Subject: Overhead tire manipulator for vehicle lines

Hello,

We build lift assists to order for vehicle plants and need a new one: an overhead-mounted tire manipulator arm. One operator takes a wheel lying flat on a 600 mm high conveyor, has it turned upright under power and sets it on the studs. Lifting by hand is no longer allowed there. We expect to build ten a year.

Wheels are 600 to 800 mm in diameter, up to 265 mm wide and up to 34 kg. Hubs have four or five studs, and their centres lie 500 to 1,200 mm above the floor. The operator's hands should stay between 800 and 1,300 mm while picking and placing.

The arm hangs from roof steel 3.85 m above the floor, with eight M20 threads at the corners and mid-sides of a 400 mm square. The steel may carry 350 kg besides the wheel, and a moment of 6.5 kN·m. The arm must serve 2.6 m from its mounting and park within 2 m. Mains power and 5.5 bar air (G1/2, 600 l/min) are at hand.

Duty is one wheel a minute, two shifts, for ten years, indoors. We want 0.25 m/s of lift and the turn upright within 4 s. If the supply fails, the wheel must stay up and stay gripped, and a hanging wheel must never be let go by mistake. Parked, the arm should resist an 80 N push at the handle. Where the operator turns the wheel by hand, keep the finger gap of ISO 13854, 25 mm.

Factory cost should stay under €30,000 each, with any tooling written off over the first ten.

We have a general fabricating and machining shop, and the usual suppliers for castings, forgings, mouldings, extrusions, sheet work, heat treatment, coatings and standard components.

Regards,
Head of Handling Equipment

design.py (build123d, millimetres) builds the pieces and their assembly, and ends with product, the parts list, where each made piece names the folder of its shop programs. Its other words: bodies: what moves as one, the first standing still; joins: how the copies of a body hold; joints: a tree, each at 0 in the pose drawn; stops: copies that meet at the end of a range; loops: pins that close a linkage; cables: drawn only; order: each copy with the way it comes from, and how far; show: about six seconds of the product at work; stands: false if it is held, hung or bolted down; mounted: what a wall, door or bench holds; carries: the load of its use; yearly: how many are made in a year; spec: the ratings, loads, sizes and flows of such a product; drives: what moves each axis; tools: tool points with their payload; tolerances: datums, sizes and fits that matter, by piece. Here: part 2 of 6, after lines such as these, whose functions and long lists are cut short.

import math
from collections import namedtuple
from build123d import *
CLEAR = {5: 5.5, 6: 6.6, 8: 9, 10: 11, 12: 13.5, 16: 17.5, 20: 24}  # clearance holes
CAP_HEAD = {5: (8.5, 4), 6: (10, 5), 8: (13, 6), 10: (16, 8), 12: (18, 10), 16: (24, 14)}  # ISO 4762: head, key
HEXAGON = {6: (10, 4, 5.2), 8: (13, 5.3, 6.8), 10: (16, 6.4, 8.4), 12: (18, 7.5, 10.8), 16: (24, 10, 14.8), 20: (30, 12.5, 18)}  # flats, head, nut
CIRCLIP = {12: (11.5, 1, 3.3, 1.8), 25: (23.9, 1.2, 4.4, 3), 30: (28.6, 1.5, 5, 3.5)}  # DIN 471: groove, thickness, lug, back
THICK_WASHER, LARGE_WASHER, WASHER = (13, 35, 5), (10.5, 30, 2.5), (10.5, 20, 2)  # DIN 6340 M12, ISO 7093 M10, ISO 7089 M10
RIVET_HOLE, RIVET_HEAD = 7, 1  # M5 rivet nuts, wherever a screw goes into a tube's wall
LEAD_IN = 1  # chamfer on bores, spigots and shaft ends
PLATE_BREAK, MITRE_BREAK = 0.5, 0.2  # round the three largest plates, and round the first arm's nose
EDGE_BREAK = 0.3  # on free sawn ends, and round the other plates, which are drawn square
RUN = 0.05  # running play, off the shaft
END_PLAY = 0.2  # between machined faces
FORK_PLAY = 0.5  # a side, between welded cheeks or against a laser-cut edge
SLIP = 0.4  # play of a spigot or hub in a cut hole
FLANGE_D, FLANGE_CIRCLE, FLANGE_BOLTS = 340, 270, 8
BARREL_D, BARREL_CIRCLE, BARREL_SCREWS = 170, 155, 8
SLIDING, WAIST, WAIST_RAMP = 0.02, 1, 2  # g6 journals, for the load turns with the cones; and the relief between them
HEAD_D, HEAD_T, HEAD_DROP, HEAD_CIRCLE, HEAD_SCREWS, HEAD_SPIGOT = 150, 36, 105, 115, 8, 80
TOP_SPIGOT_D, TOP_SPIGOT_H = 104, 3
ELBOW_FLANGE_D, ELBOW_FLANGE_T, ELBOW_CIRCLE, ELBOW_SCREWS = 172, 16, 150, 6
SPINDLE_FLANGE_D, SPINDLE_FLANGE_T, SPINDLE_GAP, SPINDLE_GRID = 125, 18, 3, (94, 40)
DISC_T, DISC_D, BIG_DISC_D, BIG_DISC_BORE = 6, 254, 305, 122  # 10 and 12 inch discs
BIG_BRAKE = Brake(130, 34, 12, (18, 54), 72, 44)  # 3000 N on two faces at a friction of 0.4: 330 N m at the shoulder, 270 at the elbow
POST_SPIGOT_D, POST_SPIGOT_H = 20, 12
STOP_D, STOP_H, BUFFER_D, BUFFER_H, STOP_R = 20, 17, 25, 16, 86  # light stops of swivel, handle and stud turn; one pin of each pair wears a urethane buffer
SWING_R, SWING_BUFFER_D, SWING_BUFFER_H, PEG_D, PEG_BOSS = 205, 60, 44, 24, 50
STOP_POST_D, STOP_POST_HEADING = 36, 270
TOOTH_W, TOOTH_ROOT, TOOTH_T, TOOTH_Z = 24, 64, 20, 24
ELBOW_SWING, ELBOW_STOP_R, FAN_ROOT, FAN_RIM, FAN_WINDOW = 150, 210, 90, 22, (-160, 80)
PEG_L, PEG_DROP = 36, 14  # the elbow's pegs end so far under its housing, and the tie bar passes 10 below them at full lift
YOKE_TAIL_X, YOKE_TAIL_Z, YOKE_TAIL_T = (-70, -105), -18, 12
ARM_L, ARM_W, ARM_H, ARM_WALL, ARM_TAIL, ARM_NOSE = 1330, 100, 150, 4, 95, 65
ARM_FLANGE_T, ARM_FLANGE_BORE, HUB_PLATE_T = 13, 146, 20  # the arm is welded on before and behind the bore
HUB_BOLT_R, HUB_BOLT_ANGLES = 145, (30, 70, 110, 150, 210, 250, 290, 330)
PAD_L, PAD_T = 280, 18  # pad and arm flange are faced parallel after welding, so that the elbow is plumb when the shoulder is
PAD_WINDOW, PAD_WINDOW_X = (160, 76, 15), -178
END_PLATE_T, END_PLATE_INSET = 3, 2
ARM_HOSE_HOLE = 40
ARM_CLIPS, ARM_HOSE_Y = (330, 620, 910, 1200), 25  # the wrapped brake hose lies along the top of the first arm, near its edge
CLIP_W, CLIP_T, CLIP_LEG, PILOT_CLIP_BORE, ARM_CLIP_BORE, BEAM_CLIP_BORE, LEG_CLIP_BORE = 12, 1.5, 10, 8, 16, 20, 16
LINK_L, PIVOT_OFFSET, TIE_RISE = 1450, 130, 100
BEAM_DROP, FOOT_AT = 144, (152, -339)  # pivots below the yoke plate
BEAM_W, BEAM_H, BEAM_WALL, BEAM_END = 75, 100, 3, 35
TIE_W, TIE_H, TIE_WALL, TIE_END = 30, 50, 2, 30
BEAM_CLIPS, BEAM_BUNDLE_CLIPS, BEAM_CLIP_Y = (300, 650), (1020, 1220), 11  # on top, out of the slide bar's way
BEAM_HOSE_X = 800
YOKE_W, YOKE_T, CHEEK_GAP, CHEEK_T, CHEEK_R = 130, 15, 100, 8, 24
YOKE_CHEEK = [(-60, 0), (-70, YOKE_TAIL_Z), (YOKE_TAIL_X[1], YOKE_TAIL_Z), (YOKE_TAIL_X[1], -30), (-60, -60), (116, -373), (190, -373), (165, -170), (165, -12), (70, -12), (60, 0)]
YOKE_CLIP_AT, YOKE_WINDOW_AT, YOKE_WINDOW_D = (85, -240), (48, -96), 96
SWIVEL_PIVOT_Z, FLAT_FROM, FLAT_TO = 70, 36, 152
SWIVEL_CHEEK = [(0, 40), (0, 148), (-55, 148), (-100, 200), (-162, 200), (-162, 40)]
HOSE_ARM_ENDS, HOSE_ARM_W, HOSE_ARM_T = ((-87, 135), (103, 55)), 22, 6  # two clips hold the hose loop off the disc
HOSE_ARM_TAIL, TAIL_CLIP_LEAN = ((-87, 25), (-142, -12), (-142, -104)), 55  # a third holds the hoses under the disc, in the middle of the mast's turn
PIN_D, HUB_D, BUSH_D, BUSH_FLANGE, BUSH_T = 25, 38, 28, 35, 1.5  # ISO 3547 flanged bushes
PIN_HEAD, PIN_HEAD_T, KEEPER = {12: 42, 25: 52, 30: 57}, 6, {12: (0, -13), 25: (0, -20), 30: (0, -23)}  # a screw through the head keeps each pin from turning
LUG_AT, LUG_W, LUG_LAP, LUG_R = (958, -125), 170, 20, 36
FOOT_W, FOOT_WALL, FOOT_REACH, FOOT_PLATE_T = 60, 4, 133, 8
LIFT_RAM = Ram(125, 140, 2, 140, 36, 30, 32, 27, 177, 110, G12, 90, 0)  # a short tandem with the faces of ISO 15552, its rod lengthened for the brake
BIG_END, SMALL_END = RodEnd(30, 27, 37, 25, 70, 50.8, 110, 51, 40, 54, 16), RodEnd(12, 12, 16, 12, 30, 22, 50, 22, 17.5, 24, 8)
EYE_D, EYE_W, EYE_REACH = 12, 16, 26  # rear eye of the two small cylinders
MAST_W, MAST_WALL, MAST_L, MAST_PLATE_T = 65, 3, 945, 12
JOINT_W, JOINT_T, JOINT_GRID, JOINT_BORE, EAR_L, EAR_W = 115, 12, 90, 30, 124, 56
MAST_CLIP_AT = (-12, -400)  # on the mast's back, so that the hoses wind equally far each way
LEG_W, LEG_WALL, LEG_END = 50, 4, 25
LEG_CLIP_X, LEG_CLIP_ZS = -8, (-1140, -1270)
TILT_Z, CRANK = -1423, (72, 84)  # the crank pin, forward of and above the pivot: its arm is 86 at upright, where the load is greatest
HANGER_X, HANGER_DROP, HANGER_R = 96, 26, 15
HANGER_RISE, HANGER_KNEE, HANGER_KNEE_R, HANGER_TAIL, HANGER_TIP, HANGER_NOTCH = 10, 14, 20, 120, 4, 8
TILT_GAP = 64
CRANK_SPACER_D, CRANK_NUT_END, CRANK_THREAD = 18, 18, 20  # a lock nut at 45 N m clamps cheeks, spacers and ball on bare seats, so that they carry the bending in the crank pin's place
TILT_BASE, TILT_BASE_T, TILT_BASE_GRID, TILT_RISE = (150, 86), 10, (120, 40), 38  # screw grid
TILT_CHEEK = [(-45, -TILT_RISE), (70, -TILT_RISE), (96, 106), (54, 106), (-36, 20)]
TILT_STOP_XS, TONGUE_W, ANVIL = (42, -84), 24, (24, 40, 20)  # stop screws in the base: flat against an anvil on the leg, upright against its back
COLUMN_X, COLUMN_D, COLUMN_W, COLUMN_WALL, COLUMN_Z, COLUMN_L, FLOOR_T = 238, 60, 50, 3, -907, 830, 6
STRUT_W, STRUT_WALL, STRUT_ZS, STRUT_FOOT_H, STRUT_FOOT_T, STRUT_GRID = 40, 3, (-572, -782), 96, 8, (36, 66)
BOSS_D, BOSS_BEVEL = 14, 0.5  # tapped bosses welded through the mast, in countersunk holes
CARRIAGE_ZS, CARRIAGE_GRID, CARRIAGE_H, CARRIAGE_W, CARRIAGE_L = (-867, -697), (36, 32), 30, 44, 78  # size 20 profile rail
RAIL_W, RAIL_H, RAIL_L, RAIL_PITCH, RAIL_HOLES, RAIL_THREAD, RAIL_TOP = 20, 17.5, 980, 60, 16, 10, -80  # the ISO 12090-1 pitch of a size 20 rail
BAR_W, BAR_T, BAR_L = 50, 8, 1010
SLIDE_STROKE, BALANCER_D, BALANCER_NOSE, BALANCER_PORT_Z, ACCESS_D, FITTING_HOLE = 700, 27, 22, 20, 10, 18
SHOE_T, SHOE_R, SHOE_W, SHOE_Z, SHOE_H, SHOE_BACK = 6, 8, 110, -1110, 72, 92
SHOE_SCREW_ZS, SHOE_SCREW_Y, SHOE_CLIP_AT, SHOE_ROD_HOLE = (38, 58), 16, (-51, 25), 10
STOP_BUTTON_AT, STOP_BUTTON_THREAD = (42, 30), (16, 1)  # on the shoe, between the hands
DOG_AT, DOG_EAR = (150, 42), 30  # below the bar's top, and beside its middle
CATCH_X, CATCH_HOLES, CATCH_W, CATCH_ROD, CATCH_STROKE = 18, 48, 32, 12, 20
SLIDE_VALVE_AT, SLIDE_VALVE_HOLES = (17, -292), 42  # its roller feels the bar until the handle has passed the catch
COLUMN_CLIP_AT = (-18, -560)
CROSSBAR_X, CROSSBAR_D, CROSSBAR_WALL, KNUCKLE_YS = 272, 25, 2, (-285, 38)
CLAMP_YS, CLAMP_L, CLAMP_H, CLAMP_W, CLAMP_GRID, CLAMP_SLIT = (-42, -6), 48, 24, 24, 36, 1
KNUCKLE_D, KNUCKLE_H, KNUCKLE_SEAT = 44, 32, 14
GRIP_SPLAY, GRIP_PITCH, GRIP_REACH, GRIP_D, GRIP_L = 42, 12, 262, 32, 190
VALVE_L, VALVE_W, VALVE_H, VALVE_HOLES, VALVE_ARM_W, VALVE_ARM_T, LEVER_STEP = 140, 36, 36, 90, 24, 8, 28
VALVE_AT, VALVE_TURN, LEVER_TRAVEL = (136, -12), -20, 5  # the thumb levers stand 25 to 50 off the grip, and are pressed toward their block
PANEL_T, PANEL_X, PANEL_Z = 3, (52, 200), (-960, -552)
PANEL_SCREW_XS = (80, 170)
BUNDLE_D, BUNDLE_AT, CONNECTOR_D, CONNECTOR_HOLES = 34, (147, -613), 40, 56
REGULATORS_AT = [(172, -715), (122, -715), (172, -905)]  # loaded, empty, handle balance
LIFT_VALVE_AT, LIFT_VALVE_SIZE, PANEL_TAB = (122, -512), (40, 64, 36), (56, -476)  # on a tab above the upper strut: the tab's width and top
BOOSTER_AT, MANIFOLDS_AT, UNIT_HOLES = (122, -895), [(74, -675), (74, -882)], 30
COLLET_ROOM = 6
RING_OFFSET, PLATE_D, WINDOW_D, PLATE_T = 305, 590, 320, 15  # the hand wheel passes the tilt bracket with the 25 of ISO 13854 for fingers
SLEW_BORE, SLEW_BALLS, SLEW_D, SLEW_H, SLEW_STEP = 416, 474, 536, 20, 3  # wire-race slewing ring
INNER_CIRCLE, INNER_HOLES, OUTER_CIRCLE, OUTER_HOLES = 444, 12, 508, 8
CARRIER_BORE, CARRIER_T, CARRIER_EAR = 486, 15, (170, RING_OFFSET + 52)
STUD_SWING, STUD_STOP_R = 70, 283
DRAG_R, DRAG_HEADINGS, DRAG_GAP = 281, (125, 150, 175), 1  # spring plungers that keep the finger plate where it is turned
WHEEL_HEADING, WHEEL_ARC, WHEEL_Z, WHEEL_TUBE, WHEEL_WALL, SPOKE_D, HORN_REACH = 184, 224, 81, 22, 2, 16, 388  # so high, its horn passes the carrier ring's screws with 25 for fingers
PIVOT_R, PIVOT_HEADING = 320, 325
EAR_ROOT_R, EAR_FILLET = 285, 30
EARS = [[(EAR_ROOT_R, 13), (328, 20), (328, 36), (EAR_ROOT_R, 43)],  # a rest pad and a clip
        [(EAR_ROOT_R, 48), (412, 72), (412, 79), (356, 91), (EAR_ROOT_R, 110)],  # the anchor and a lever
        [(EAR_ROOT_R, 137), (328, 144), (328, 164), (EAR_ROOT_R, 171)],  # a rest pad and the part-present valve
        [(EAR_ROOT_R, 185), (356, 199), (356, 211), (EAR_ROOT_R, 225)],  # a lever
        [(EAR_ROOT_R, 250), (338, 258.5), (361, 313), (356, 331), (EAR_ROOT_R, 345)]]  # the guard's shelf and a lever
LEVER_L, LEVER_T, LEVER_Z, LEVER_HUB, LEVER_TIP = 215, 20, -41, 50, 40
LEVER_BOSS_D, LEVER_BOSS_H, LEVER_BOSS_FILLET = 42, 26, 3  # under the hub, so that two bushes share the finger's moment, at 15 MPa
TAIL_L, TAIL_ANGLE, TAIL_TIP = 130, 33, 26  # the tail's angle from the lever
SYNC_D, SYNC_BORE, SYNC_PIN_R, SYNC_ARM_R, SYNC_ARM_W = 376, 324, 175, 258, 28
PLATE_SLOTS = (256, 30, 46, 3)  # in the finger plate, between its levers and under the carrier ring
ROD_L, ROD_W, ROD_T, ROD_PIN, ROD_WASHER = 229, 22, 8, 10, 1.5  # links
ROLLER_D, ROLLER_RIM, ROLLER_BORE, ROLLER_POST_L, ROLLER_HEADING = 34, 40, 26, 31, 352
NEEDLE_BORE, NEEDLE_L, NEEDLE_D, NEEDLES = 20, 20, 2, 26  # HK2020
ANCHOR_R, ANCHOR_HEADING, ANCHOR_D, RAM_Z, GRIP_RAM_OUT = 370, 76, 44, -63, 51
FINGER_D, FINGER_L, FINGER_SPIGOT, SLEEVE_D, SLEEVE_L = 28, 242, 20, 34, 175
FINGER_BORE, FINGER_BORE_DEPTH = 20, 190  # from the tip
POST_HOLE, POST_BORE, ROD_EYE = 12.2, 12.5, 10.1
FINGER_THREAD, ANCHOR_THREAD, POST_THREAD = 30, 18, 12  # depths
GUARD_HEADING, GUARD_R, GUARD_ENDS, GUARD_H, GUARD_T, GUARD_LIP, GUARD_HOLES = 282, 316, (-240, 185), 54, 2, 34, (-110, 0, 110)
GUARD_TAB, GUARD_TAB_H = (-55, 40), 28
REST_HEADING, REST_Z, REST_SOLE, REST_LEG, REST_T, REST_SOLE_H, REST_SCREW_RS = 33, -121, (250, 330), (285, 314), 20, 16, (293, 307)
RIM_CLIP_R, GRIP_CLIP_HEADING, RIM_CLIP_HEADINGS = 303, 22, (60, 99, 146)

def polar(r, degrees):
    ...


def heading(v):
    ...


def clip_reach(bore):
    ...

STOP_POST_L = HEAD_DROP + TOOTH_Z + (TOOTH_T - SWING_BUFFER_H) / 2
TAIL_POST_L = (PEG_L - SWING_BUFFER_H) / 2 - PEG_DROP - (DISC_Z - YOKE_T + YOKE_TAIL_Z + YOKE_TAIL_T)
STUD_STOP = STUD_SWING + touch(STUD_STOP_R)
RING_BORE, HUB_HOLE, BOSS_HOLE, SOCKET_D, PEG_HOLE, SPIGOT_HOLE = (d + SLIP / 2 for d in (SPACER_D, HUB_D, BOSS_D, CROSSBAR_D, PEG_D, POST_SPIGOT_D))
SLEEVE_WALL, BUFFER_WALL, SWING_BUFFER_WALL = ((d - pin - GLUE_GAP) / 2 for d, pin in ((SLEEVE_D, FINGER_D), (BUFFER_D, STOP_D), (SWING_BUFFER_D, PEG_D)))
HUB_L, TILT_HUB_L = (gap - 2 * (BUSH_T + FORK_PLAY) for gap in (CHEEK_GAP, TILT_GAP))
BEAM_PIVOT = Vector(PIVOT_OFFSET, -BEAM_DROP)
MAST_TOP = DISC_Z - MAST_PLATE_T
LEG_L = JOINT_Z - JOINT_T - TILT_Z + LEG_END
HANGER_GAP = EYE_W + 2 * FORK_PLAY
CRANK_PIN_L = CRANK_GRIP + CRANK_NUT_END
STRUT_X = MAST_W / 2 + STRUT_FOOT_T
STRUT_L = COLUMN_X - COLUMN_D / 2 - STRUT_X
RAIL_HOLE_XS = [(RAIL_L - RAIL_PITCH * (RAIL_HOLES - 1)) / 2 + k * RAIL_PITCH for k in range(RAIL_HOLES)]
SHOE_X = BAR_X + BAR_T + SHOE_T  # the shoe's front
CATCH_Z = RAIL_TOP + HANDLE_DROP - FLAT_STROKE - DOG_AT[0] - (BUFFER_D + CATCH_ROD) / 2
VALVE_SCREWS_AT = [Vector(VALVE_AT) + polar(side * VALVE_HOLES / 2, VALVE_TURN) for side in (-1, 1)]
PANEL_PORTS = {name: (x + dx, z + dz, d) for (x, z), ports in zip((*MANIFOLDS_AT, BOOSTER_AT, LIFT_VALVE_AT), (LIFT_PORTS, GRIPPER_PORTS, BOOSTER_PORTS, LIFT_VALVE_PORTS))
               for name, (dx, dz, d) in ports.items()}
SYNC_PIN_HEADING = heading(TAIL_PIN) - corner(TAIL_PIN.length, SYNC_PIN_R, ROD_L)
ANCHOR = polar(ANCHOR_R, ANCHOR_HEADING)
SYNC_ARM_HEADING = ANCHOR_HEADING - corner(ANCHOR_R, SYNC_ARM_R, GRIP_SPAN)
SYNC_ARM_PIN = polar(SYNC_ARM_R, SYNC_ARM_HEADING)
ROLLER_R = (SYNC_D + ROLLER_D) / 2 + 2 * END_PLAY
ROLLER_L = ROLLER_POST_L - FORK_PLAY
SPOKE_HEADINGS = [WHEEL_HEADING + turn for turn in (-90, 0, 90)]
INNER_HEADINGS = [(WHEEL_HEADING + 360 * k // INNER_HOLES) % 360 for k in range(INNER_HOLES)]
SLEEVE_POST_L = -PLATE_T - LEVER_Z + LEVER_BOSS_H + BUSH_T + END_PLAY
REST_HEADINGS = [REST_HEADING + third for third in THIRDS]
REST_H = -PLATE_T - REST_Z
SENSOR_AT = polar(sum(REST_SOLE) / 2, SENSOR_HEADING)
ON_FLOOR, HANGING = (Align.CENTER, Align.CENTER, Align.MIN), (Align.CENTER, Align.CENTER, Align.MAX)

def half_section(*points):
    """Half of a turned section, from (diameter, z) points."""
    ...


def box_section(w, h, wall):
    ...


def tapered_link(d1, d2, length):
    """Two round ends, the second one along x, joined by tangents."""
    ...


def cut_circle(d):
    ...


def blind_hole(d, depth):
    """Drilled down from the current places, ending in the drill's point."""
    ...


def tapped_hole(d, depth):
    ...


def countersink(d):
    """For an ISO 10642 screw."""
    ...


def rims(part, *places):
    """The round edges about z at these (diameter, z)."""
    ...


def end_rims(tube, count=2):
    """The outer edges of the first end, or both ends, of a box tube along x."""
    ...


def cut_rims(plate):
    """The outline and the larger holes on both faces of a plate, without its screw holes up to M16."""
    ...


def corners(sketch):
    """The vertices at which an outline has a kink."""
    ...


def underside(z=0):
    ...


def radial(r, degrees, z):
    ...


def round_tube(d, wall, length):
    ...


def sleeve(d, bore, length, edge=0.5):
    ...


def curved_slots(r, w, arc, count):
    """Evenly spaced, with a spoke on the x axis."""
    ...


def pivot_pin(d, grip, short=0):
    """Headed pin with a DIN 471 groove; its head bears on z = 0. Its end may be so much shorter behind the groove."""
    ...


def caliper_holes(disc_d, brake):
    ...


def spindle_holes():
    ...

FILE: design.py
def make_stop_buffer():
    return round_tube(BUFFER_D, BUFFER_WALL, BUFFER_H)


def make_swing_buffer():
    return round_tube(SWING_BUFFER_D, SWING_BUFFER_WALL, SWING_BUFFER_H)


def buffer_post(length):
    """Its spigot is welded into a plate, and a swing buffer sits on its shoulder."""
    top = length + SWING_BUFFER_H
    with BuildPart() as post:
        revolve(half_section((0, -POST_SPIGOT_H), (POST_SPIGOT_D, -POST_SPIGOT_H), (POST_SPIGOT_D, 0), (STOP_POST_D, 0), (STOP_POST_D, length), (PEG_D, length), (PEG_D, top), (0, top)), Axis.Z)
        chamfer(rims(post, (POST_SPIGOT_D, -POST_SPIGOT_H), (STOP_POST_D, length), (PEG_D, top)), LEAD_IN)
    return post.part


def make_stop_post():
    return buffer_post(STOP_POST_L)


def make_tail_post():
    return buffer_post(TAIL_POST_L)


def make_stop_tooth():
    """Its root is welded round the shoulder barrel."""
    root, knee, tip = BARREL_D / 2 - 10, SWING_R - SWING_BUFFER_D / 2, SWING_R + TOOTH_W
    with BuildPart() as tooth:
        with BuildSketch() as outline:
            Polygon((root, -TOOTH_ROOT / 2), (knee, -TOOTH_W / 2), (tip, -TOOTH_W / 2), (tip, TOOTH_W / 2), (knee, TOOTH_W / 2), (root, TOOTH_ROOT / 2), align=None)
            fillet(outline.vertices().group_by(Axis.X)[-1], 6)
            cut_circle(BARREL_D)
        extrude(amount=TOOTH_T)
    return tooth.part


def make_stop_peg():
    """It stands in its notch, and is welded above and below the plate."""
    with BuildPart() as peg:
        Cylinder(PEG_D / 2, PEG_L, align=ON_FLOOR)
        chamfer(peg.edges().filter_by(GeomType.CIRCLE), LEAD_IN)
    return peg.part


def make_yoke_tail():
    """It lies on the ledges of both yoke cheeks, and passes under the caliper."""
    front, back = YOKE_TAIL_X
    with BuildPart() as tail:
        with BuildSketch():
            Polygon((front, -YOKE_W / 2), (front, YOKE_W / 2), (back, YOKE_W / 2), (-ELBOW_STOP_R, PEG_BOSS / 2), (-ELBOW_STOP_R, -PEG_BOSS / 2), (back, -YOKE_W / 2), align=None)
            with Locations((-ELBOW_STOP_R, 0)):
                Circle(PEG_BOSS / 2)
                cut_circle(SPIGOT_HOLE)
        extrude(amount=YOKE_TAIL_T)
    return tail.part


# ---------------------------------------------------------------- first arm
HUB_HOLES = [polar(HUB_BOLT_R, a) for a in HUB_BOLT_ANGLES]
NOSE_X = ARM_L + ARM_NOSE  # the tip of the mitre


def make_hub_plate():
    with BuildPart() as plate:
        with BuildSketch() as outline:
            Circle(FLANGE_D / 2)
            with Locations((FLANGE_D / 2 - 10, 0)):  # ear for the caliper
                RectangleRounded(72, BIG_BRAKE.w + 30, 14)
            with Locations(Rot(0, 0, STOP_POST_HEADING) * Pos(FLANGE_D / 2, 0)):  # ear for the stop post
                SlotCenterToCenter(2 * SWING_R - FLANGE_D, PEG_BOSS)
            cut_circle(HEAD_SPIGOT + SLIP)
            with Locations(*HUB_HOLES, *[polar(HEAD_CIRCLE / 2, 22.5 + 360 * k / HEAD_SCREWS) for k in range(HEAD_SCREWS)]):
                cut_circle(CLEAR[16])
            with Locations(*caliper_holes(BIG_DISC_D, BIG_BRAKE), polar(SWING_R, STOP_POST_HEADING)):
                cut_circle(SPIGOT_HOLE)
        extrude(amount=HUB_PLATE_T)
    return plate.part


def make_arm_flange():
    with BuildPart() as plate:
        with BuildSketch():
            Circle(FLANGE_D / 2)
            cut_circle(ARM_FLANGE_BORE)
            with Locations(*HUB_HOLES):
                cut_circle(CLEAR[16])
        extrude(amount=ARM_FLANGE_T)
    return plate.part


def make_first_arm():
    with BuildPart() as arm:
        extrude(Pos(-ARM_TAIL, 0) * box_section(ARM_W, ARM_H, ARM_WALL), ARM_TAIL + NOSE_X, dir=(1, 0, 0))
        chamfer(end_rims(arm, 1), EDGE_BREAK)
        split(bisect_by=Plane((NOSE_X, 0, -ARM_H / 2), z_dir=(-1, 0, -1)))
        fillet(arm.faces().sort_by(Axis.X)[-1].outer_wire().edges(), MITRE_BREAK)
        with Locations((0, 0, ARM_H / 2), (ARM_L, 0, -ARM_H / 2)):
            Hole(ARM_HOSE_HOLE / 2, 2 * ARM_WALL)
        with Locations(*[(x, ARM_HOSE_Y - clip_reach(ARM_CLIP_BORE), ARM_H / 2) for x in ARM_CLIPS]):
            Hole(RIVET_HOLE / 2, 2 * ARM_WALL)
    return arm.part


def end_plate(length):
    with BuildPart() as plate:
        with BuildSketch():
            RectangleRounded(length - 2 * END_PLATE_INSET, ARM_W - 2 * END_PLATE_INSET, ARM_WALL)
        extrude(amount=END_PLATE_T)
    return plate.part


def make_tail_plate():
    return end_plate(ARM_H)


def make_nose_plate():
    return end_plate(round(ARM_H * math.sqrt(2)))


def make_elbow_pad():
    tail = ARM_W / 2 + 8
    with BuildPart() as pad:
        with BuildSketch() as outline:
            Polygon((-PAD_L, -tail), (0, -ELBOW_FLANGE_D / 2), (0, ELBOW_FLANGE_D / 2), (-PAD_L, tail), align=None)
            fillet(outline.vertices().group_by(Axis.X)[0], 10)
            Circle(ELBOW_FLANGE_D / 2)
            cut_circle(TOP_SPIGOT_D + SLIP)
            with Locations((PAD_WINDOW_X, 0)):
                RectangleRounded(*PAD_WINDOW, mode=Mode.SUBTRACT)
            with PolarLocations(ELBOW_CIRCLE / 2, ELBOW_SCREWS, 30):
                cut_circle(10)
        extrude(amount=PAD_T)
    return pad.part


# ---------------------------------------------------------------- lift parallelogram
def make_yoke_plate():
    with BuildPart() as plate:
        with BuildSketch():
            RectangleRounded(YOKE_W, YOKE_W, 8)
            spindle_holes()
        extrude(amount=YOKE_T)
    return plate.part


def cheek(outline, square, radius, holes):
    """A pivot plate: the corners in square stay sharp for welding."""
    with BuildPart() as plate:
        with BuildSketch() as shape:
            Polygon(*outline, align=None)
            fillet([v for v in shape.vertices() if (round(v.X), round(v.Y)) not in square], radius)
            for at, d in holes:
                with Locations(at):
                    cut_circle(d)
                    with Locations(KEEPER[d]):
                        cut_circle(6)
        extrude(amount=CHEEK_T)
    return plate.part


def make_yoke_cheek():
    pivots = [BEAM_PIVOT, BEAM_PIVOT + Vector(0, TIE_RISE), FOOT_AT]
    with BuildPart() as plate:
        add(cheek(YOKE_CHEEK, [*YOKE_CHEEK[:4], *YOKE_CHEEK[-2:]], CHEEK_R, [(at, PIN_D) for at in pivots]))
        with Locations(YOKE_CLIP_AT):
            Hole(5 / 2)
        with Locations(YOKE_WINDOW_AT):
            Hole(YOKE_WINDOW_D / 2)
    return plate.part


def make_swivel_cheek():
    return cheek(SWIVEL_CHEEK, SWIVEL_CHEEK[:2], CHEEK_R, [((-PIVOT_OFFSET, SWIVEL_PIVOT_Z + up), PIN_D) for up in (0, TIE_RISE)])


def make_hose_arm():
    knees = [Vector(at) for at in (*reversed(HOSE_ARM_ENDS), *HOSE_ARM_TAIL)]
    with BuildPart() as arm:
        with BuildSketch():
            for start, end in zip(knees, knees[1:]):
                with Locations((start + end) / 2):
                    SlotCenterToCenter((end - start).length, HOSE_ARM_W, rotation=heading(end - start))
            with Locations(*HOSE_ARM_ENDS, HOSE_ARM_TAIL[-1]):
                cut_circle(5)
        extrude(amount=HOSE_ARM_T)
    return arm.part


def pivot_tube(w, h, wall, start, end, hubs):
    with BuildPart() as tube:
        extrude(Pos(start, 0) * box_section(w, h, wall), end - start, dir=(1, 0, 0))
        chamfer(end_rims(tube, len(hubs)), EDGE_BREAK)  # an end without a hub stays square for its weld
        with BuildSketch(Plane.XZ):
            with Locations(*[(x, 0) for x in hubs]):
                Circle(HUB_HOLE / 2)
        extrude(amount=w, both=True, mode=Mode.SUBTRACT)
    return tube.part


def make_lift_arm():
    with BuildPart() as beam:
        add(pivot_tube(BEAM_W, BEAM_H, BEAM_WALL, -BEAM_END, LINK_L + BEAM_END, (0, LINK_L)))
        with Locations(*[(x, BEAM_CLIP_Y, BEAM_H / 2) for x in BEAM_CLIPS + BEAM_BUNDLE_CLIPS]):
            Hole(RIVET_HOLE / 2, 2 * BEAM_WALL)
        with Locations(Location((BEAM_HOSE_X, BEAM_W / 2, 0), (-90, 0, 0))):
            Hole(ARM_HOSE_HOLE / 2, 2 * BEAM_WALL)
    return beam.part


def make_tie_bar():
    return pivot_tube(TIE_W, TIE_H, TIE_WALL, -TIE_END, LINK_L + TIE_END, (0, LINK_L))


def make_cylinder_foot():
    return pivot_tube(FOOT_W, FOOT_W, FOOT_WALL, -TIE_END, FOOT_REACH - FOOT_PLATE_T, (0,))


def make_foot_plate():
    with BuildPart() as plate:
        with BuildSketch():
            RectangleRounded(LIFT_RAM.side, LIFT_RAM.side, 10)
            with GridLocations(LIFT_RAM.grid, LIFT_RAM.grid, 2, 2):
                cut_circle(CLEAR[12])
        extrude(amount=FOOT_PLATE_T)
    return plate.part


def make_pivot_hub():
    return sleeve(HUB_D, BUSH_D, HUB_L, LEAD_IN)


def make_lift_lug():
    top = -LUG_AT[1] - BEAM_H / 2 + LUG_LAP
    outline = [(-LUG_W / 2, top), (-LUG_W / 2, top - LUG_LAP - 10), (-LUG_R, -LUG_R), (LUG_R, -LUG_R), (LUG_W / 2, top - LUG_LAP - 10), (LUG_W / 2, top)]
    return cheek(outline, [outline[0], outline[-1]], CHEEK_R, [((0, 0), BIG_END.bore)])


def make_pivot_pin():
    return pivot_pin(PIN_D, CHEEK_GAP + 2 * CHEEK_T)


def make_lug_pin():
    return pivot_pin(BIG_END.bore, BEAM_W + 2 * CHEEK_T)


def make_lug_spacer():
    return sleeve(BIG_END.bore + 6, BIG_END.bore + END_PLAY, (BEAM_W - BIG_END.wide) / 2 - FORK_PLAY)


# ---------------------------------------------------------------- mast
def make_mast_plate():
    with BuildPart() as plate:
        with BuildSketch():
            Circle(SPINDLE_FLANGE_D / 2 + 3)
            spindle_holes()
        extrude(amount=MAST_PLATE_T)
    return plate.part


def make_mast():
    """Along x from its top; +z faces the operator."""
    with BuildPart() as mast:
        extrude(box_section(MAST_W, MAST_W, MAST_WALL), MAST_L)
        with Locations(Plane.XY.offset(MAST_W / 2), underside(-MAST_W / 2)), Locations(*[(MAST_TOP - z, 0) for z in STRUT_ZS]):
            with GridLocations(STRUT_GRID[1], STRUT_GRID[0], 2, 2):
                CounterSinkHole(BOSS_HOLE / 2, BOSS_HOLE / 2 + BOSS_BEVEL, 2 * MAST_WALL, counter_sink_angle=90)
        with Locations(Location((MAST_TOP - MAST_CLIP_AT[1], MAST_CLIP_AT[0], -MAST_W / 2), (180, 0, 0))):
            Hole(RIVET_HOLE / 2, 2 * MAST_WALL)
    return mast.part


def make_mast_boss():
    with BuildPart() as boss:
        Cylinder(BOSS_D / 2, MAST_W, align=HANGING)
        chamfer(boss.edges().filter_by(GeomType.CIRCLE), 0.5)
        tapped_hole(8, 20)
    return boss.part


def joint_flange(hole, ear):
    with BuildPart() as plate:
        with BuildSketch():
            RectangleRounded(JOINT_W, JOINT_W, 10)
            if ear:
                with Locations((EAR_L / 2, 0)):
                    RectangleRounded(EAR_L, EAR_W, 10)
            cut_circle(JOINT_BORE)
            with GridLocations(JOINT_GRID, JOINT_GRID, 2, 2):
                cut_circle(hole)
        extrude(amount=JOINT_T)
    return plate.part


def make_mast_flange():
    return joint_flange(CLEAR[10], ear=False)


def make_leg_flange():
    return joint_flange(10, ear=True)


def make_leg():
    with BuildPart() as leg:
        add(pivot_tube(LEG_W, LEG_W, LEG_WALL, -LEG_END, LEG_L - LEG_END, (0,)))
        with Locations(*[Location((z - TILT_Z, LEG_W / 2, -LEG_CLIP_X), (-90, 0, 0)) for z in LEG_CLIP_ZS]):
            Hole(RIVET_HOLE / 2, 2 * LEG_WALL)
    return leg.part


def make_tilt_anvil():
    reach, wide, t = ANVIL
    with BuildPart() as anvil:
        with BuildSketch() as outline:
            Rectangle(reach, wide, align=(Align.MIN, Align.CENTER))
            fillet(outline.vertices().group_by(Axis.X)[-1], 8)
        extrude(amount=t)
    return anvil.part


def make_tilt_hub():
    return sleeve(HUB_D, BUSH_D, TILT_HUB_L, LEAD_IN)


def make_hanger_lug():
    """Its top lies on the leg flange and its back on the leg; the notch between them clears their weld."""
    back, tip, belly = LEG_W / 2 - HANGER_X, HANGER_DROP - HANGER_TAIL, polar(HANGER_R, 270 - HANGER_RISE)
    knee = belly + polar((belly.X - back - HANGER_KNEE) / math.cos(math.radians(HANGER_RISE)), 180 - HANGER_RISE)
    with BuildPart() as lug:
        with BuildSketch() as outline:
            Polygon((HANGER_R, 0), (HANGER_R, HANGER_DROP), (back + HANGER_NOTCH, HANGER_DROP), (back, HANGER_DROP - HANGER_NOTCH), (back, tip), (back + HANGER_TIP, tip), knee, belly, align=None)
            fillet(outline.vertices().sort_by_distance(knee)[0], HANGER_KNEE_R)
            Circle(HANGER_R)
            cut_circle(EYE_D)
            with Locations(-Vector(KEEPER[EYE_D])):
                cut_circle(6)
        extrude(amount=CHEEK_T)
    return lug.part


def make_hanger_pin():
    return pivot_pin(EYE_D, HANGER_GAP + 2 * CHEEK_T)


def make_tilt_base():
    with BuildPart() as plate:
        with BuildSketch():
            RectangleRounded(*TILT_BASE, 10)
            with Locations((TILT_STOP_XS[1] / 2, 0)):
                SlotCenterToCenter(-TILT_STOP_XS[1], TONGUE_W)
            with Locations(*[(x, 0) for x in TILT_STOP_XS]):
                cut_circle(8)
            with GridLocations(*TILT_BASE_GRID, 2, 2):
                cut_circle(CLEAR[10])
        extrude(amount=TILT_BASE_T)
    return plate.part


def make_tilt_cheek():
    return cheek(TILT_CHEEK, TILT_CHEEK[:2], 16, [((0, 0), PIN_D), (CRANK, SMALL_END.bore)])


def make_tilt_pin():
    return pivot_pin(PIN_D, TILT_GAP + 2 * CHEEK_T, short=1)  # the hand wheel's rim passes its end


def make_crank_pin():
    """Its head bears on z = 0, and its end is threaded for the nut."""
    d = SMALL_END.bore
    shank, head = d - SLIDING, PIN_HEAD[d]
    with BuildPart() as pin:
        revolve(half_section((0, PIN_HEAD_T), (head, PIN_HEAD_T), (head, 0), (shank, 0), (shank, -CRANK_PIN_L), (0, -CRANK_PIN_L)), Axis.Z)
        chamfer(rims(pin, (head, PIN_HEAD_T), (shank, -CRANK_PIN_L)), LEAD_IN)
        with Locations(KEEPER[d]):
            Hole(CLEAR[6] / 2)
    return pin.part


def make_crank_spacer():
    """The two fill the gap beside the ball, and their chamfers lead them in between the cheeks."""
    d, bore, length = CRANK_SPACER_D, SMALL_END.bore + END_PLAY, (TILT_GAP - SMALL_END.wide) / 2
    with BuildPart() as spacer:
        revolve(half_section((bore, 0), (d, 0), (d, length), (bore, length)), Axis.Z)
        chamfer(rims(spacer, (d, 0), (d, length)), LEAD_IN)
        chamfer(rims(spacer, (bore, 0), (bore, length)), EDGE_BREAK)
    return spacer.part


# ---------------------------------------------------------------- handle column and slide
def make_column():
    """Along x from its foot; -z faces the operator."""
    with BuildPart() as column:
        extrude(box_section(COLUMN_W, COLUMN_D, COLUMN_WALL), COLUMN_L)
        chamfer(end_rims(column), EDGE_BREAK)
        for face, d in ((-COLUMN_D / 2, CLEAR[5]), (COLUMN_D / 2, ACCESS_D)):  # carriage screws, and holes for their key
            with Locations(*[(z - COLUMN_Z, 0, face) for z in CARRIAGE_ZS]):
                with GridLocations(*CARRIAGE_GRID, 2, 2):
                    Hole(d / 2, 3 * COLUMN_WALL)
        with Locations(Location((BALANCER_PORT_Z, COLUMN_W / 2, 0), (-90, 0, 0))):
            Hole(FITTING_HOLE / 2, 2 * COLUMN_WALL)
        with Locations(Location((COLUMN_CLIP_AT[1] - COLUMN_Z, COLUMN_W / 2, -COLUMN_CLIP_AT[0]), (-90, 0, 0))):
            Hole(RIVET_HOLE / 2, 2 * COLUMN_WALL)
        with Locations(Location((CATCH_Z - COLUMN_Z, -COLUMN_W / 2, -CATCH_X), (90, 0, 0))):
            with GridLocations(CATCH_HOLES, 0, 2, 1):
                Hole(RIVET_HOLE / 2, 2 * COLUMN_WALL)
        with Locations(Location((SLIDE_VALVE_AT[1] - COLUMN_Z, SLIDE_VALVE_AT[0], -COLUMN_D / 2), (180, 0, 0))):
            with GridLocations(SLIDE_VALVE_HOLES, 0, 2, 1):
                Hole(RIVET_HOLE / 2, 2 * COLUMN_WALL)
    return column.part


def make_column_floor():
    with BuildPart() as plate:
        with BuildSketch():
            RectangleRounded(COLUMN_D - 3, COLUMN_W - 3, COLUMN_WALL)
            cut_circle(BALANCER_NOSE + SLIP)
        extrude(amount=FLOOR_T)
    return plate.part


def make_strut():
    with BuildPart() as strut:
        extrude(box_section(STRUT_W, STRUT_W, STRUT_WALL), STRUT_L)
        with Locations(*[Location((x - STRUT_X, -STRUT_W / 2, 0), (90, 0, 0)) for x in PANEL_SCREW_XS]):
            Hole(RIVET_HOLE / 2, 2 * STRUT_WALL)
    return strut.part


def make_strut_foot():
    with BuildPart() as plate:
        with BuildSketch():
            RectangleRounded(MAST_W, STRUT_FOOT_H, 6)
            cut_circle(10)  # vent
            with GridLocations(*STRUT_GRID, 2, 2):
                cut_circle(CLEAR[8])
        extrude(amount=STRUT_FOOT_T)
    return plate.part


PANEL_UNITS = [*REGULATORS_AT, BOOSTER_AT, *MANIFOLDS_AT, LIFT_VALVE_AT]
PANEL_HOLES = [(x, z) for x in PANEL_SCREW_XS for z in STRUT_ZS]
UNIT_SCREWS_AT = [(x, z + up * UNIT_HOLES / 2) for x, z in PANEL_UNITS for up in (1, -1)] + [(BUNDLE_AT[0] + side * CONNECTOR_HOLES / 2, BUNDLE_AT[1]) for side in (1, -1)]


def make_valve_panel():
    with BuildPart() as panel:
        with BuildSketch():
            with Locations((sum(PANEL_X) / 2, sum(PANEL_Z) / 2)):
                RectangleRounded(PANEL_X[1] - PANEL_X[0], PANEL_Z[1] - PANEL_Z[0], 8)
            with Locations((LIFT_VALVE_AT[0], PANEL_TAB[1])):
                RectangleRounded(PANEL_TAB[0], 2 * (PANEL_TAB[1] - PANEL_Z[1]), 8, align=(Align.CENTER, Align.MAX))
            with Locations(*PANEL_HOLES, *UNIT_SCREWS_AT):
                cut_circle(CLEAR[5])
            for x, z, d in PANEL_PORTS.values():
                with Locations((x, z)):
                    cut_circle(d + COLLET_ROOM)
            with Locations(BUNDLE_AT):
                cut_circle(CONNECTOR_D + 2)
        extrude(amount=PANEL_T)
    return panel.part


SHOE_SCREWS_AT = [(side * SHOE_SCREW_Y, z) for side in (1, -1) for z in SHOE_SCREW_ZS]
CLAMP_BOLTS_AT = [(CROSSBAR_X + side * CLAMP_GRID / 2, y) for y in CLAMP_YS for side in (1, -1)]


def make_slide_bar():
    """Along x from its top; the rail lies under it."""
    with BuildPart() as bar:
        with BuildSketch():
            with Locations((BAR_L / 2, 0)):
                Rectangle(BAR_L, BAR_W)
            with Locations((DOG_AT[0], -DOG_AT[1] / 2)):  # ear for the pin that meets the catch
                SlotCenterToCenter(DOG_AT[1], DOG_EAR, rotation=90)
            with Locations((DOG_AT[0], -DOG_AT[1])):
                cut_circle(CLEAR[10])
            with Locations(*[(x, 0) for x in RAIL_HOLE_XS]):
                cut_circle(CLEAR[6])
            with Locations(*[(RAIL_TOP - SHOE_Z - z, y) for y, z in SHOE_SCREWS_AT]):
                cut_circle(6)
        extrude(amount=BAR_T)
    return bar.part


def make_handle_shoe():
    """Its sole lies on z = 0 and its upright's front on x = 0."""
    outer = SHOE_R + SHOE_T
    with BuildPart() as shoe:
        with BuildSketch() as sole:
            with Locations((-outer, 0)):
                Rectangle(SHOE_BACK - outer, SHOE_W + 8, align=(Align.MAX, Align.CENTER))
            fillet(sole.vertices().group_by(Axis.X)[0], 10)
            with Locations(*[(x - SHOE_X, y) for x, y in CLAMP_BOLTS_AT]):
                cut_circle(CLEAR[6])
            with Locations((COLUMN_X - SHOE_X, 0)):
                cut_circle(SHOE_ROD_HOLE)
        extrude(amount=SHOE_T)
        with BuildSketch(Plane.XZ):
            with Locations((-outer, outer)):
                Circle(outer)
                cut_circle(2 * SHOE_R)
                Rectangle(outer, outer, align=(Align.MIN, Align.MAX), mode=Mode.INTERSECT)
        extrude(amount=SHOE_W / 2 + 4, both=True)
        with BuildSketch(Plane.YZ):
            wide, narrow, knee = SHOE_W / 2 + 4, BAR_W / 2 + 2, SHOE_H / 2
            Polygon((-wide, outer), (wide, outer), (wide, knee), (narrow, SHOE_H), (-narrow, SHOE_H), (-wide, knee), align=None)
            with Locations(*SHOE_SCREWS_AT):
                cut_circle(CLEAR[6])
            with Locations(SHOE_CLIP_AT):
                cut_circle(5)
            with Locations(STOP_BUTTON_AT):
                cut_circle(STOP_BUTTON_THREAD[0] + END_PLAY)
        extrude(amount=-SHOE_T)
    return shoe.part


def clamp_half(hole):
    """The bar lies along z; the two halves stand CLAMP_SLIT apart, so that the bolts squeeze it."""
    with BuildPart() as half:
        with BuildSketch() as outline:
            with Locations((0, CLAMP_SLIT / 2)):
                Rectangle(CLAMP_L, CLAMP_H, align=(Align.CENTER, Align.MIN))
            fillet(outline.vertices().group_by(Axis.Y)[-1], 1)
            cut_circle(CROSSBAR_D)
        extrude(amount=CLAMP_W)
        with Locations(*[Location((side * CLAMP_GRID / 2, 0, CLAMP_W / 2), (90, 0, 0)) for side in (1, -1)]):
            Hole(hole / 2)
    return half.part


def make_clamp_seat():
    return clamp_half(6)


def make_clamp_cap():
    return clamp_half(CLEAR[6])


def make_crossbar():
    return round_tube(CROSSBAR_D, CROSSBAR_WALL, KNUCKLE_YS[1] - KNUCKLE_YS[0] - 2 * KNUCKLE_SEAT)


def make_grip_tube():
    return round_tube(CROSSBAR_D, CROSSBAR_WALL, GRIP_REACH - KNUCKLE_SEAT)


def make_knuckle():
    with BuildPart() as knuckle:
        Cylinder(KNUCKLE_D / 2, KNUCKLE_H)
        chamfer(knuckle.edges().filter_by(GeomType.CIRCLE), 1.5)
        with Locations(*[radial(KNUCKLE_D / 2, turn, 0) for turn in (90, -GRIP_SPLAY)]):
            blind_hole(SOCKET_D, KNUCKLE_D / 2 - KNUCKLE_SEAT)
    return knuckle.part


def make_valve_arm():
    """The left one; turned over, it is the right."""
    knee = VALVE_SCREWS_AT[0]
    with BuildPart() as arm:
        with BuildSketch():
            with Locations(knee / 2):
                SlotCenterToCenter(knee.length, VALVE_ARM_W, rotation=heading(knee))
            with Locations(VALVE_AT):
                SlotCenterToCenter(VALVE_HOLES, VALVE_ARM_W, rotation=VALVE_TURN)
            with Locations(*VALVE_SCREWS_AT):
                cut_circle(CLEAR[5])
        extrude(amount=VALVE_ARM_T)
    return arm.part


# ---------------------------------------------------------------- gripper
STUD_STOPS_AT = [polar(STUD_STOP_R, 270 + side * STUD_STOP) for side in (1, -1)]
DRAGS_AT = [polar(DRAG_R, a) for a in DRAG_HEADINGS]
GUARD_SCREWS_AT = [(GUARD_R - GUARD_LIP + 11, t) for t in GUARD_HOLES]
REST_SCREWS_AT = [polar(r, a) for a in REST_HEADINGS for r in REST_SCREW_RS]


def make_carrier_ring():
    """The tilt bracket stands on its ear, toward +y."""
    with BuildPart() as ring:
        with BuildSketch():
            Circle(PLATE_D / 2)
            with Locations((0, CARRIER_EAR[1])):
                RectangleRounded(CARRIER_EAR[0], 125, 14, align=(Align.CENTER, Align.MAX))
            cut_circle(CARRIER_BORE)
            with PolarLocations(OUTER_CIRCLE / 2, OUTER_HOLES, 22.5):
                cut_circle(CLEAR[6])
            with Locations((0, RING_OFFSET)):
                with GridLocations(*TILT_BASE_GRID, 2, 2):
                    cut_circle(10)
            with Locations(*STUD_STOPS_AT):
                cut_circle(CLEAR[10])
            with Locations(*DRAGS_AT):
                cut_circle(16)
        extrude(amount=CARRIER_T)
        chamfer(cut_rims(ring), PLATE_BREAK)
    return ring.part

def make_finger_plate():
    """Drawn with its underside on z = 0."""
    with BuildPart() as plate:
        with BuildSketch() as outline:
            Circle(PLATE_D / 2)
            for ear in EARS:
                Polygon((0, 0), *[polar(*at) for at in ear], align=None)
            fillet(corners(outline), EAR_FILLET)
            cut_circle(WINDOW_D)
            add(curved_slots(*PLATE_SLOTS), rotation=PIVOT_HEADING, mode=Mode.SUBTRACT)
            with PolarLocations(PIVOT_R, 3, PIVOT_HEADING), Locations((0, 0)):
                cut_circle(POST_HOLE)
            with Locations(ANCHOR):
                cut_circle(POST_HOLE)
            with PolarLocations(ROLLER_R, 3, ROLLER_HEADING):
                cut_circle(10)
            with Locations(*[polar(INNER_CIRCLE / 2, a) for a in INNER_HEADINGS if a not in SPOKE_HEADINGS]):
                cut_circle(8)
            with Locations(polar(STUD_STOP_R, WHEEL_HEADING)):
                cut_circle(CLEAR[10])
            with Locations(SENSOR_AT):
                cut_circle(12)
            with Locations(*[Vector(at).rotate(Axis.Z, GUARD_HEADING) for at in GUARD_SCREWS_AT], *[polar(RIM_CLIP_R, a) for a in (GRIP_CLIP_HEADING, *RIM_CLIP_HEADINGS)]):
                cut_circle(5)
        extrude(amount=PLATE_T)
        chamfer(cut_rims(plate), PLATE_BREAK)
        with Locations(*[Pos(at) * Pos(0, 0, PLATE_T) for at in REST_SCREWS_AT]):
            countersink(6)
        with Locations(*[Pos(polar(INNER_CIRCLE / 2, a)) * Rot(180, 0, 0) for a in SPOKE_HEADINGS]):
            countersink(8)
    return plate.part


def make_sync_ring():
    with BuildPart() as ring:
        with BuildSketch() as outline:
            Circle(SYNC_D / 2)
            with Locations(Rot(0, 0, SYNC_ARM_HEADING) * Pos((SYNC_ARM_R + SYNC_PIN_R) / 2, 0)):
                SlotCenterToCenter(SYNC_ARM_R - SYNC_PIN_R, SYNC_ARM_W)
            fillet(outline.vertices().sort_by_distance(polar(SYNC_D / 2, SYNC_ARM_HEADING))[:2], 12)
            cut_circle(SYNC_BORE)
            with PolarLocations(SYNC_PIN_R, 3, SYNC_PIN_HEADING):
                cut_circle(8)
            with Locations(SYNC_ARM_PIN):
                cut_circle(12)
        extrude(amount=LEVER_T)
    return ring.part


def make_finger_lever():
    with BuildPart() as lever:
        with BuildSketch() as outline:
            add(tapered_link(LEVER_HUB, LEVER_TIP, LEVER_L))
            add(tapered_link(LEVER_HUB, TAIL_TIP, TAIL_L), rotation=TAIL_ANGLE)
            fillet(outline.vertices().sort_by_distance(polar(LEVER_HUB * 0.8, TAIL_ANGLE / 2))[0], 12)
            with Locations((LEVER_L, 0)):
                cut_circle(FINGER_SPIGOT)
            with Locations(polar(TAIL_L, TAIL_ANGLE)):
                cut_circle(8)
        extrude(amount=LEVER_T)
        Cylinder(LEVER_BOSS_D / 2, LEVER_BOSS_H, align=HANGING)
        fillet(rims(lever, (LEVER_BOSS_D, 0)), LEVER_BOSS_FILLET)
        Hole(BUSH_D / 2)
    return lever.part


def make_sync_link():
    with BuildPart() as link:
        with BuildSketch():
            with Locations((ROD_L / 2, 0)):
                SlotCenterToCenter(ROD_L, ROD_W)
                with GridLocations(ROD_L, 0, 2, 1):
                    cut_circle(ROD_EYE)
        extrude(amount=ROD_T)
    return link.part


def make_lever_post():
    """Its flange bears on z = 0, under the finger plate."""
    journal, collar, end = PIN_D - RUN, PLATE_T + LEVER_Z + LEVER_T + BUSH_T + END_PLAY, -SLEEVE_POST_L
    with BuildPart() as post:
        revolve(half_section((POST_BORE, 0), (LEVER_HUB - 5, 0), (LEVER_HUB - 5, collar), (journal, collar), (journal, end), (POST_BORE, end)), Axis.Z)
        chamfer(rims(post, (journal, end), (LEVER_HUB - 5, 0)), 0.5)
    return post.part


def make_anchor_post():
    groove, clip, *_ = CIRCLIP[EYE_D]
    seat = RAM_Z + PLATE_T + EYE_W / 2 + END_PLAY
    foot, journal = seat - EYE_W - 2 * END_PLAY, EYE_D - RUN
    end = foot - clip - 0.1 - 2
    with BuildPart() as post:
        revolve(half_section((0, 0), (ANCHOR_D, 0), (ANCHOR_D, seat), (journal, seat), (journal, foot), (groove, foot), (groove, foot - clip - 0.1),
                             (journal, foot - clip - 0.1), (journal, end), (0, end)), Axis.Z)
        chamfer(rims(post, (journal, end), (ANCHOR_D, 0), (ANCHOR_D, seat)), 0.5)
        tapped_hole(12, ANCHOR_THREAD)
    return post.part


def make_roller_post(stock=0):
    """Hardened, and ground to h6 for the needles."""
    return sleeve(NEEDLE_BORE - 0.01 + stock, LARGE_WASHER[0], ROLLER_POST_L)


def make_ring_roller():
    """It rests on its washer at z = 0; the groove carries and guides the synchronising ring."""
    low = LEVER_Z + PLATE_T + ROLLER_POST_L
    high = low + LEVER_T + 2 * FORK_PLAY
    with BuildPart() as roller:
        revolve(half_section((ROLLER_BORE, 0), (ROLLER_RIM, 0), (ROLLER_RIM, low), (ROLLER_D, low), (ROLLER_D, high), (ROLLER_RIM, high), (ROLLER_RIM, ROLLER_L), (ROLLER_BORE, ROLLER_L)), Axis.Z)
        chamfer(rims(roller, (ROLLER_RIM, 0), (ROLLER_RIM, ROLLER_L), (ROLLER_BORE, 0)), 0.5)
    return roller.part


def make_rest_pad():
    """It hangs from y = 0; x is the gripper's radius."""
    (inner, outer), (left, right), knee = REST_SOLE, REST_LEG, REST_SOLE_H - REST_H
    with BuildPart() as pad:
        with BuildSketch() as outline:
            Polygon((left, 0), (left, knee + 8), (inner, knee), (inner, -REST_H), (outer, -REST_H), (outer, knee), (right, knee + 8), (right, 0), align=None)
            fillet(outline.vertices().filter_by_position(Axis.Y, -REST_H, -1), 5)
        extrude(amount=REST_T)
        with Locations(*[Location((r, 0, REST_T / 2), (-90, 0, 0)) for r in REST_SCREW_RS]):
            tapped_hole(6, 24)
    return pad.part


def make_finger():
    spigot = FINGER_SPIGOT - RUN
    with BuildPart() as finger:
        revolve(half_section((0, LEVER_T - 1), (spigot, LEVER_T - 1), (spigot, 0), (FINGER_D, 0), (FINGER_D, -FINGER_L), (0, -FINGER_L)), Axis.Z)
        chamfer(rims(finger, (spigot, LEVER_T - 1)), 0.5)
        chamfer(rims(finger, (FINGER_D, -FINGER_L)), 2)
        with Locations((0, 0, LEVER_T - 1)):
            tapped_hole(12, FINGER_THREAD)
        with Locations(underside(-FINGER_L)):
            blind_hole(FINGER_BORE, FINGER_BORE_DEPTH)
    return finger.part


def make_finger_sleeve():
    return round_tube(SLEEVE_D, SLEEVE_WALL, SLEEVE_L)


def make_guard():
    """Its lip lies on z = 0 and its skirt's face on x = 0."""
    outer, (left, right), hem, tab = 2 * GUARD_T, GUARD_ENDS, GUARD_T - GUARD_H, GUARD_T - GUARD_H - GUARD_TAB_H
    with BuildPart() as guard:
        with BuildSketch() as lip:
            Polygon((-GUARD_LIP, left), (-outer, left), (-outer, right), (-GUARD_LIP, right), align=None)
            fillet(lip.vertices().group_by(Axis.X)[0], 5)
            with Locations(*[(x - GUARD_R, y) for x, y in GUARD_SCREWS_AT]):
                cut_circle(CLEAR[5])
        extrude(amount=GUARD_T)
        with BuildSketch(Plane.XZ.offset(-right)):
            with Locations((-outer, -GUARD_T)):
                Circle(outer)
                cut_circle(2 * GUARD_T)
                Rectangle(outer, outer, align=(Align.MIN, Align.MIN), mode=Mode.INTERSECT)
        extrude(amount=right - left)
        with BuildSketch(Plane.YZ) as skirt:
            Polygon((left, -GUARD_T), (left, hem), (GUARD_TAB[0], hem), (GUARD_TAB[0], tab), (GUARD_TAB[1], tab), (GUARD_TAB[1], hem), (right, hem), (right, -GUARD_T), align=None)
            fillet(skirt.vertices().filter_by_position(Axis.Y, tab, hem), 3)
        extrude(amount=-GUARD_T)
    return guard.part


def make_hand_wheel():
    with BuildPart() as wheel:
        with BuildSketch(Plane.XZ):
            with Locations((INNER_CIRCLE / 2, 0)):
                Circle(WHEEL_TUBE / 2)
                cut_circle(WHEEL_TUBE - 2 * WHEEL_WALL)
        revolve(axis=Axis.Z, revolution_arc=WHEEL_ARC)
    return wheel.part


def make_wheel_post():
    length = WHEEL_Z - WHEEL_TUBE / 2 - SLEW_H
    with BuildPart() as post:
        Cylinder(SPOKE_D / 2, length, align=HANGING)
        chamfer(post.edges().filter_by(GeomType.CIRCLE), 0.5)
        tapped_hole(8, POST_THREAD)
    return post.part


def make_wheel_horn():
    """Its root is coped to the hand wheel's tube, whose axis lies along y."""
    with BuildPart() as horn:
        with Locations((0, 0, WHEEL_TUBE / 4)):
            add(round_tube(WHEEL_TUBE, WHEEL_WALL, HORN_REACH - INNER_CIRCLE / 2 - WHEEL_TUBE / 4))
        Cylinder(WHEEL_TUBE / 2, 2 * WHEEL_TUBE, rotation=(90, 0, 0), mode=Mode.SUBTRACT)
    return horn.part


# ---------------------------------------------------------------- bought parts
def key_socket(z, flats, depth):
    with BuildSketch(Plane.XY.offset(z)) as socket:
        RegularPolygon(flats / 2, 6, major_radius=False)
    extrude(socket.sketch, -depth, mode=Mode.SUBTRACT)


def hexagon(flats, height, z=0):
    with BuildPart() as body:
        with BuildSketch(Plane.XY.offset(z)):
            RegularPolygon(flats / 2, 6, major_radius=False)
        extrude(amount=height)
        edge = 0.06 * flats
        revolve(half_section((0, z), (flats - 0.1, z), (1.2 * flats, z + edge), (1.2 * flats, z + height - edge), (flats - 0.1, z + height), (0, z + height)), Axis.Z, mode=Mode.INTERSECT)
    return body.part


def shank(d, length):
    return [(d, 0.6 - length), (d - 1.2, -length), (0, -length)]


def cap_screw(d, length):  # ISO 4762
    head, key = CAP_HEAD[d]
    with BuildPart() as screw:
        revolve(half_section((0, d), (0.9 * head, d), (head, 0.9 * d), (head, 0), (d, 0), *shank(d, length)), Axis.Z)
        key_socket(d, key, 0.55 * d)
    return screw.part


def button_screw(d, length):  # ISO 7380
    head = {5: 9.5, 6: 10.5}[d]
    with BuildPart() as screw:
        revolve(half_section((0, 0.55 * d), (0.75 * d, 0.55 * d), (0.8 * head, 0.33 * d), (head, 0.08 * d), (head, 0), (d, 0), *shank(d, length)), Axis.Z)
        key_socket(0.55 * d, d - 2, 0.3 * d)
    return screw.part


def flat_screw(d, length):  # ISO 10642
    with BuildPart() as screw:
        revolve(half_section((0, 0), (2.24 * d, 0), (d, -0.62 * d), *shank(d, length)), Axis.Z)
        key_socket(0, CAP_HEAD[d][1] - 1, 0.4 * d)
    return screw.part


def set_screw(d, length):  # ISO 4026
    with BuildPart() as screw:
        revolve(half_section((0, 0), (d, 0), *shank(d, length)), Axis.Z)
        key_socket(0, d / 2, d / 2)
    return screw.part


def hex_bolt(d, length):  # ISO 4017
    with BuildPart() as bolt:
        add(hexagon(*HEXAGON[d][:2]))
        revolve(half_section((0, 0), (d, 0), *shank(d, length)), Axis.Z)
    return bolt.part


def hex_nut(d, flats=None, height=None):  # ISO 4032
    with BuildPart() as nut:
        add(hexagon(flats or HEXAGON[d][0], height or HEXAGON[d][2]))
        Hole(d / 2)
    return nut.part


def washer(bore, d, t):
    return round_tube(d, (d - bore) / 2, t)


def shoulder_screw(d, length, thread, deep, neck, head, head_h):  # ISO 7379
    with BuildPart() as screw:
        revolve(half_section((0, length + head_h), (head - 1, length + head_h), (head, length + head_h - 0.5), (head, length), (d, length), (d, 0), (neck, 0), (neck, -3),
                             (thread, -3), *shank(thread, deep)), Axis.Z)
        key_socket(length + head_h, d / 2, 0.6 * head_h)
    return screw.part


def circlip(d):  # DIN 471
    groove, t, lug, back = CIRCLIP[d]
    with BuildPart() as ring:
        with BuildSketch():
            with Locations((0, 0.2 * back)):
                Circle(groove / 2 + 0.8 * back)
            with Locations((0, -0.3 * groove)):
                Rectangle(3 * lug, groove, align=(Align.CENTER, Align.MAX))
            Circle(groove / 2 + lug, mode=Mode.INTERSECT)
            cut_circle(groove)
            Rectangle(lug, groove, align=(Align.CENTER, Align.MAX), mode=Mode.SUBTRACT)
            with Locations(*[(side * lug, -math.sqrt((groove + lug) ** 2 / 4 - lug**2)) for side in (1, -1)]):
                cut_circle(0.45 * lug)
        extrude(amount=t)
    return ring.part


def flanged_bush(length):
    with BuildPart() as bush:
        revolve(half_section((PIN_D, BUSH_T), (BUSH_FLANGE, BUSH_T), (BUSH_FLANGE, 0), (BUSH_D, 0), (BUSH_D, BUSH_T - length + 0.6), (BUSH_D - 0.4, BUSH_T - length),
                             (PIN_D, BUSH_T - length)), Axis.Z)
        fillet(rims(bush, (PIN_D, BUSH_T)), 0.9 * BUSH_T)
    return bush.part


def make_needle_cup():
    wall = (ROLLER_BORE - NEEDLE_BORE) / 2 - NEEDLE_D
    with BuildPart() as cup:
        Cylinder(ROLLER_BORE / 2, NEEDLE_L)
        fillet(cup.edges().filter_by(GeomType.CIRCLE), 0.8 * wall)
        Cylinder(ROLLER_BORE / 2 - wall, NEEDLE_L - 2 * wall, mode=Mode.SUBTRACT)
        Hole((NEEDLE_BORE + 0.4 * NEEDLE_D) / 2)
    return cup.part


def make_needles():
    middle = (NEEDLE_BORE + NEEDLE_D) / 2
    with BuildPart() as needles:
        Cylinder(middle + 0.25 * NEEDLE_D, NEEDLE_L - 2.2)  # cage
        Hole(middle - 0.2 * NEEDLE_D)
        with PolarLocations(middle, NEEDLES):
            Cylinder(NEEDLE_D / 2 - 0.01, NEEDLE_L - 3.4)
    return needles.part
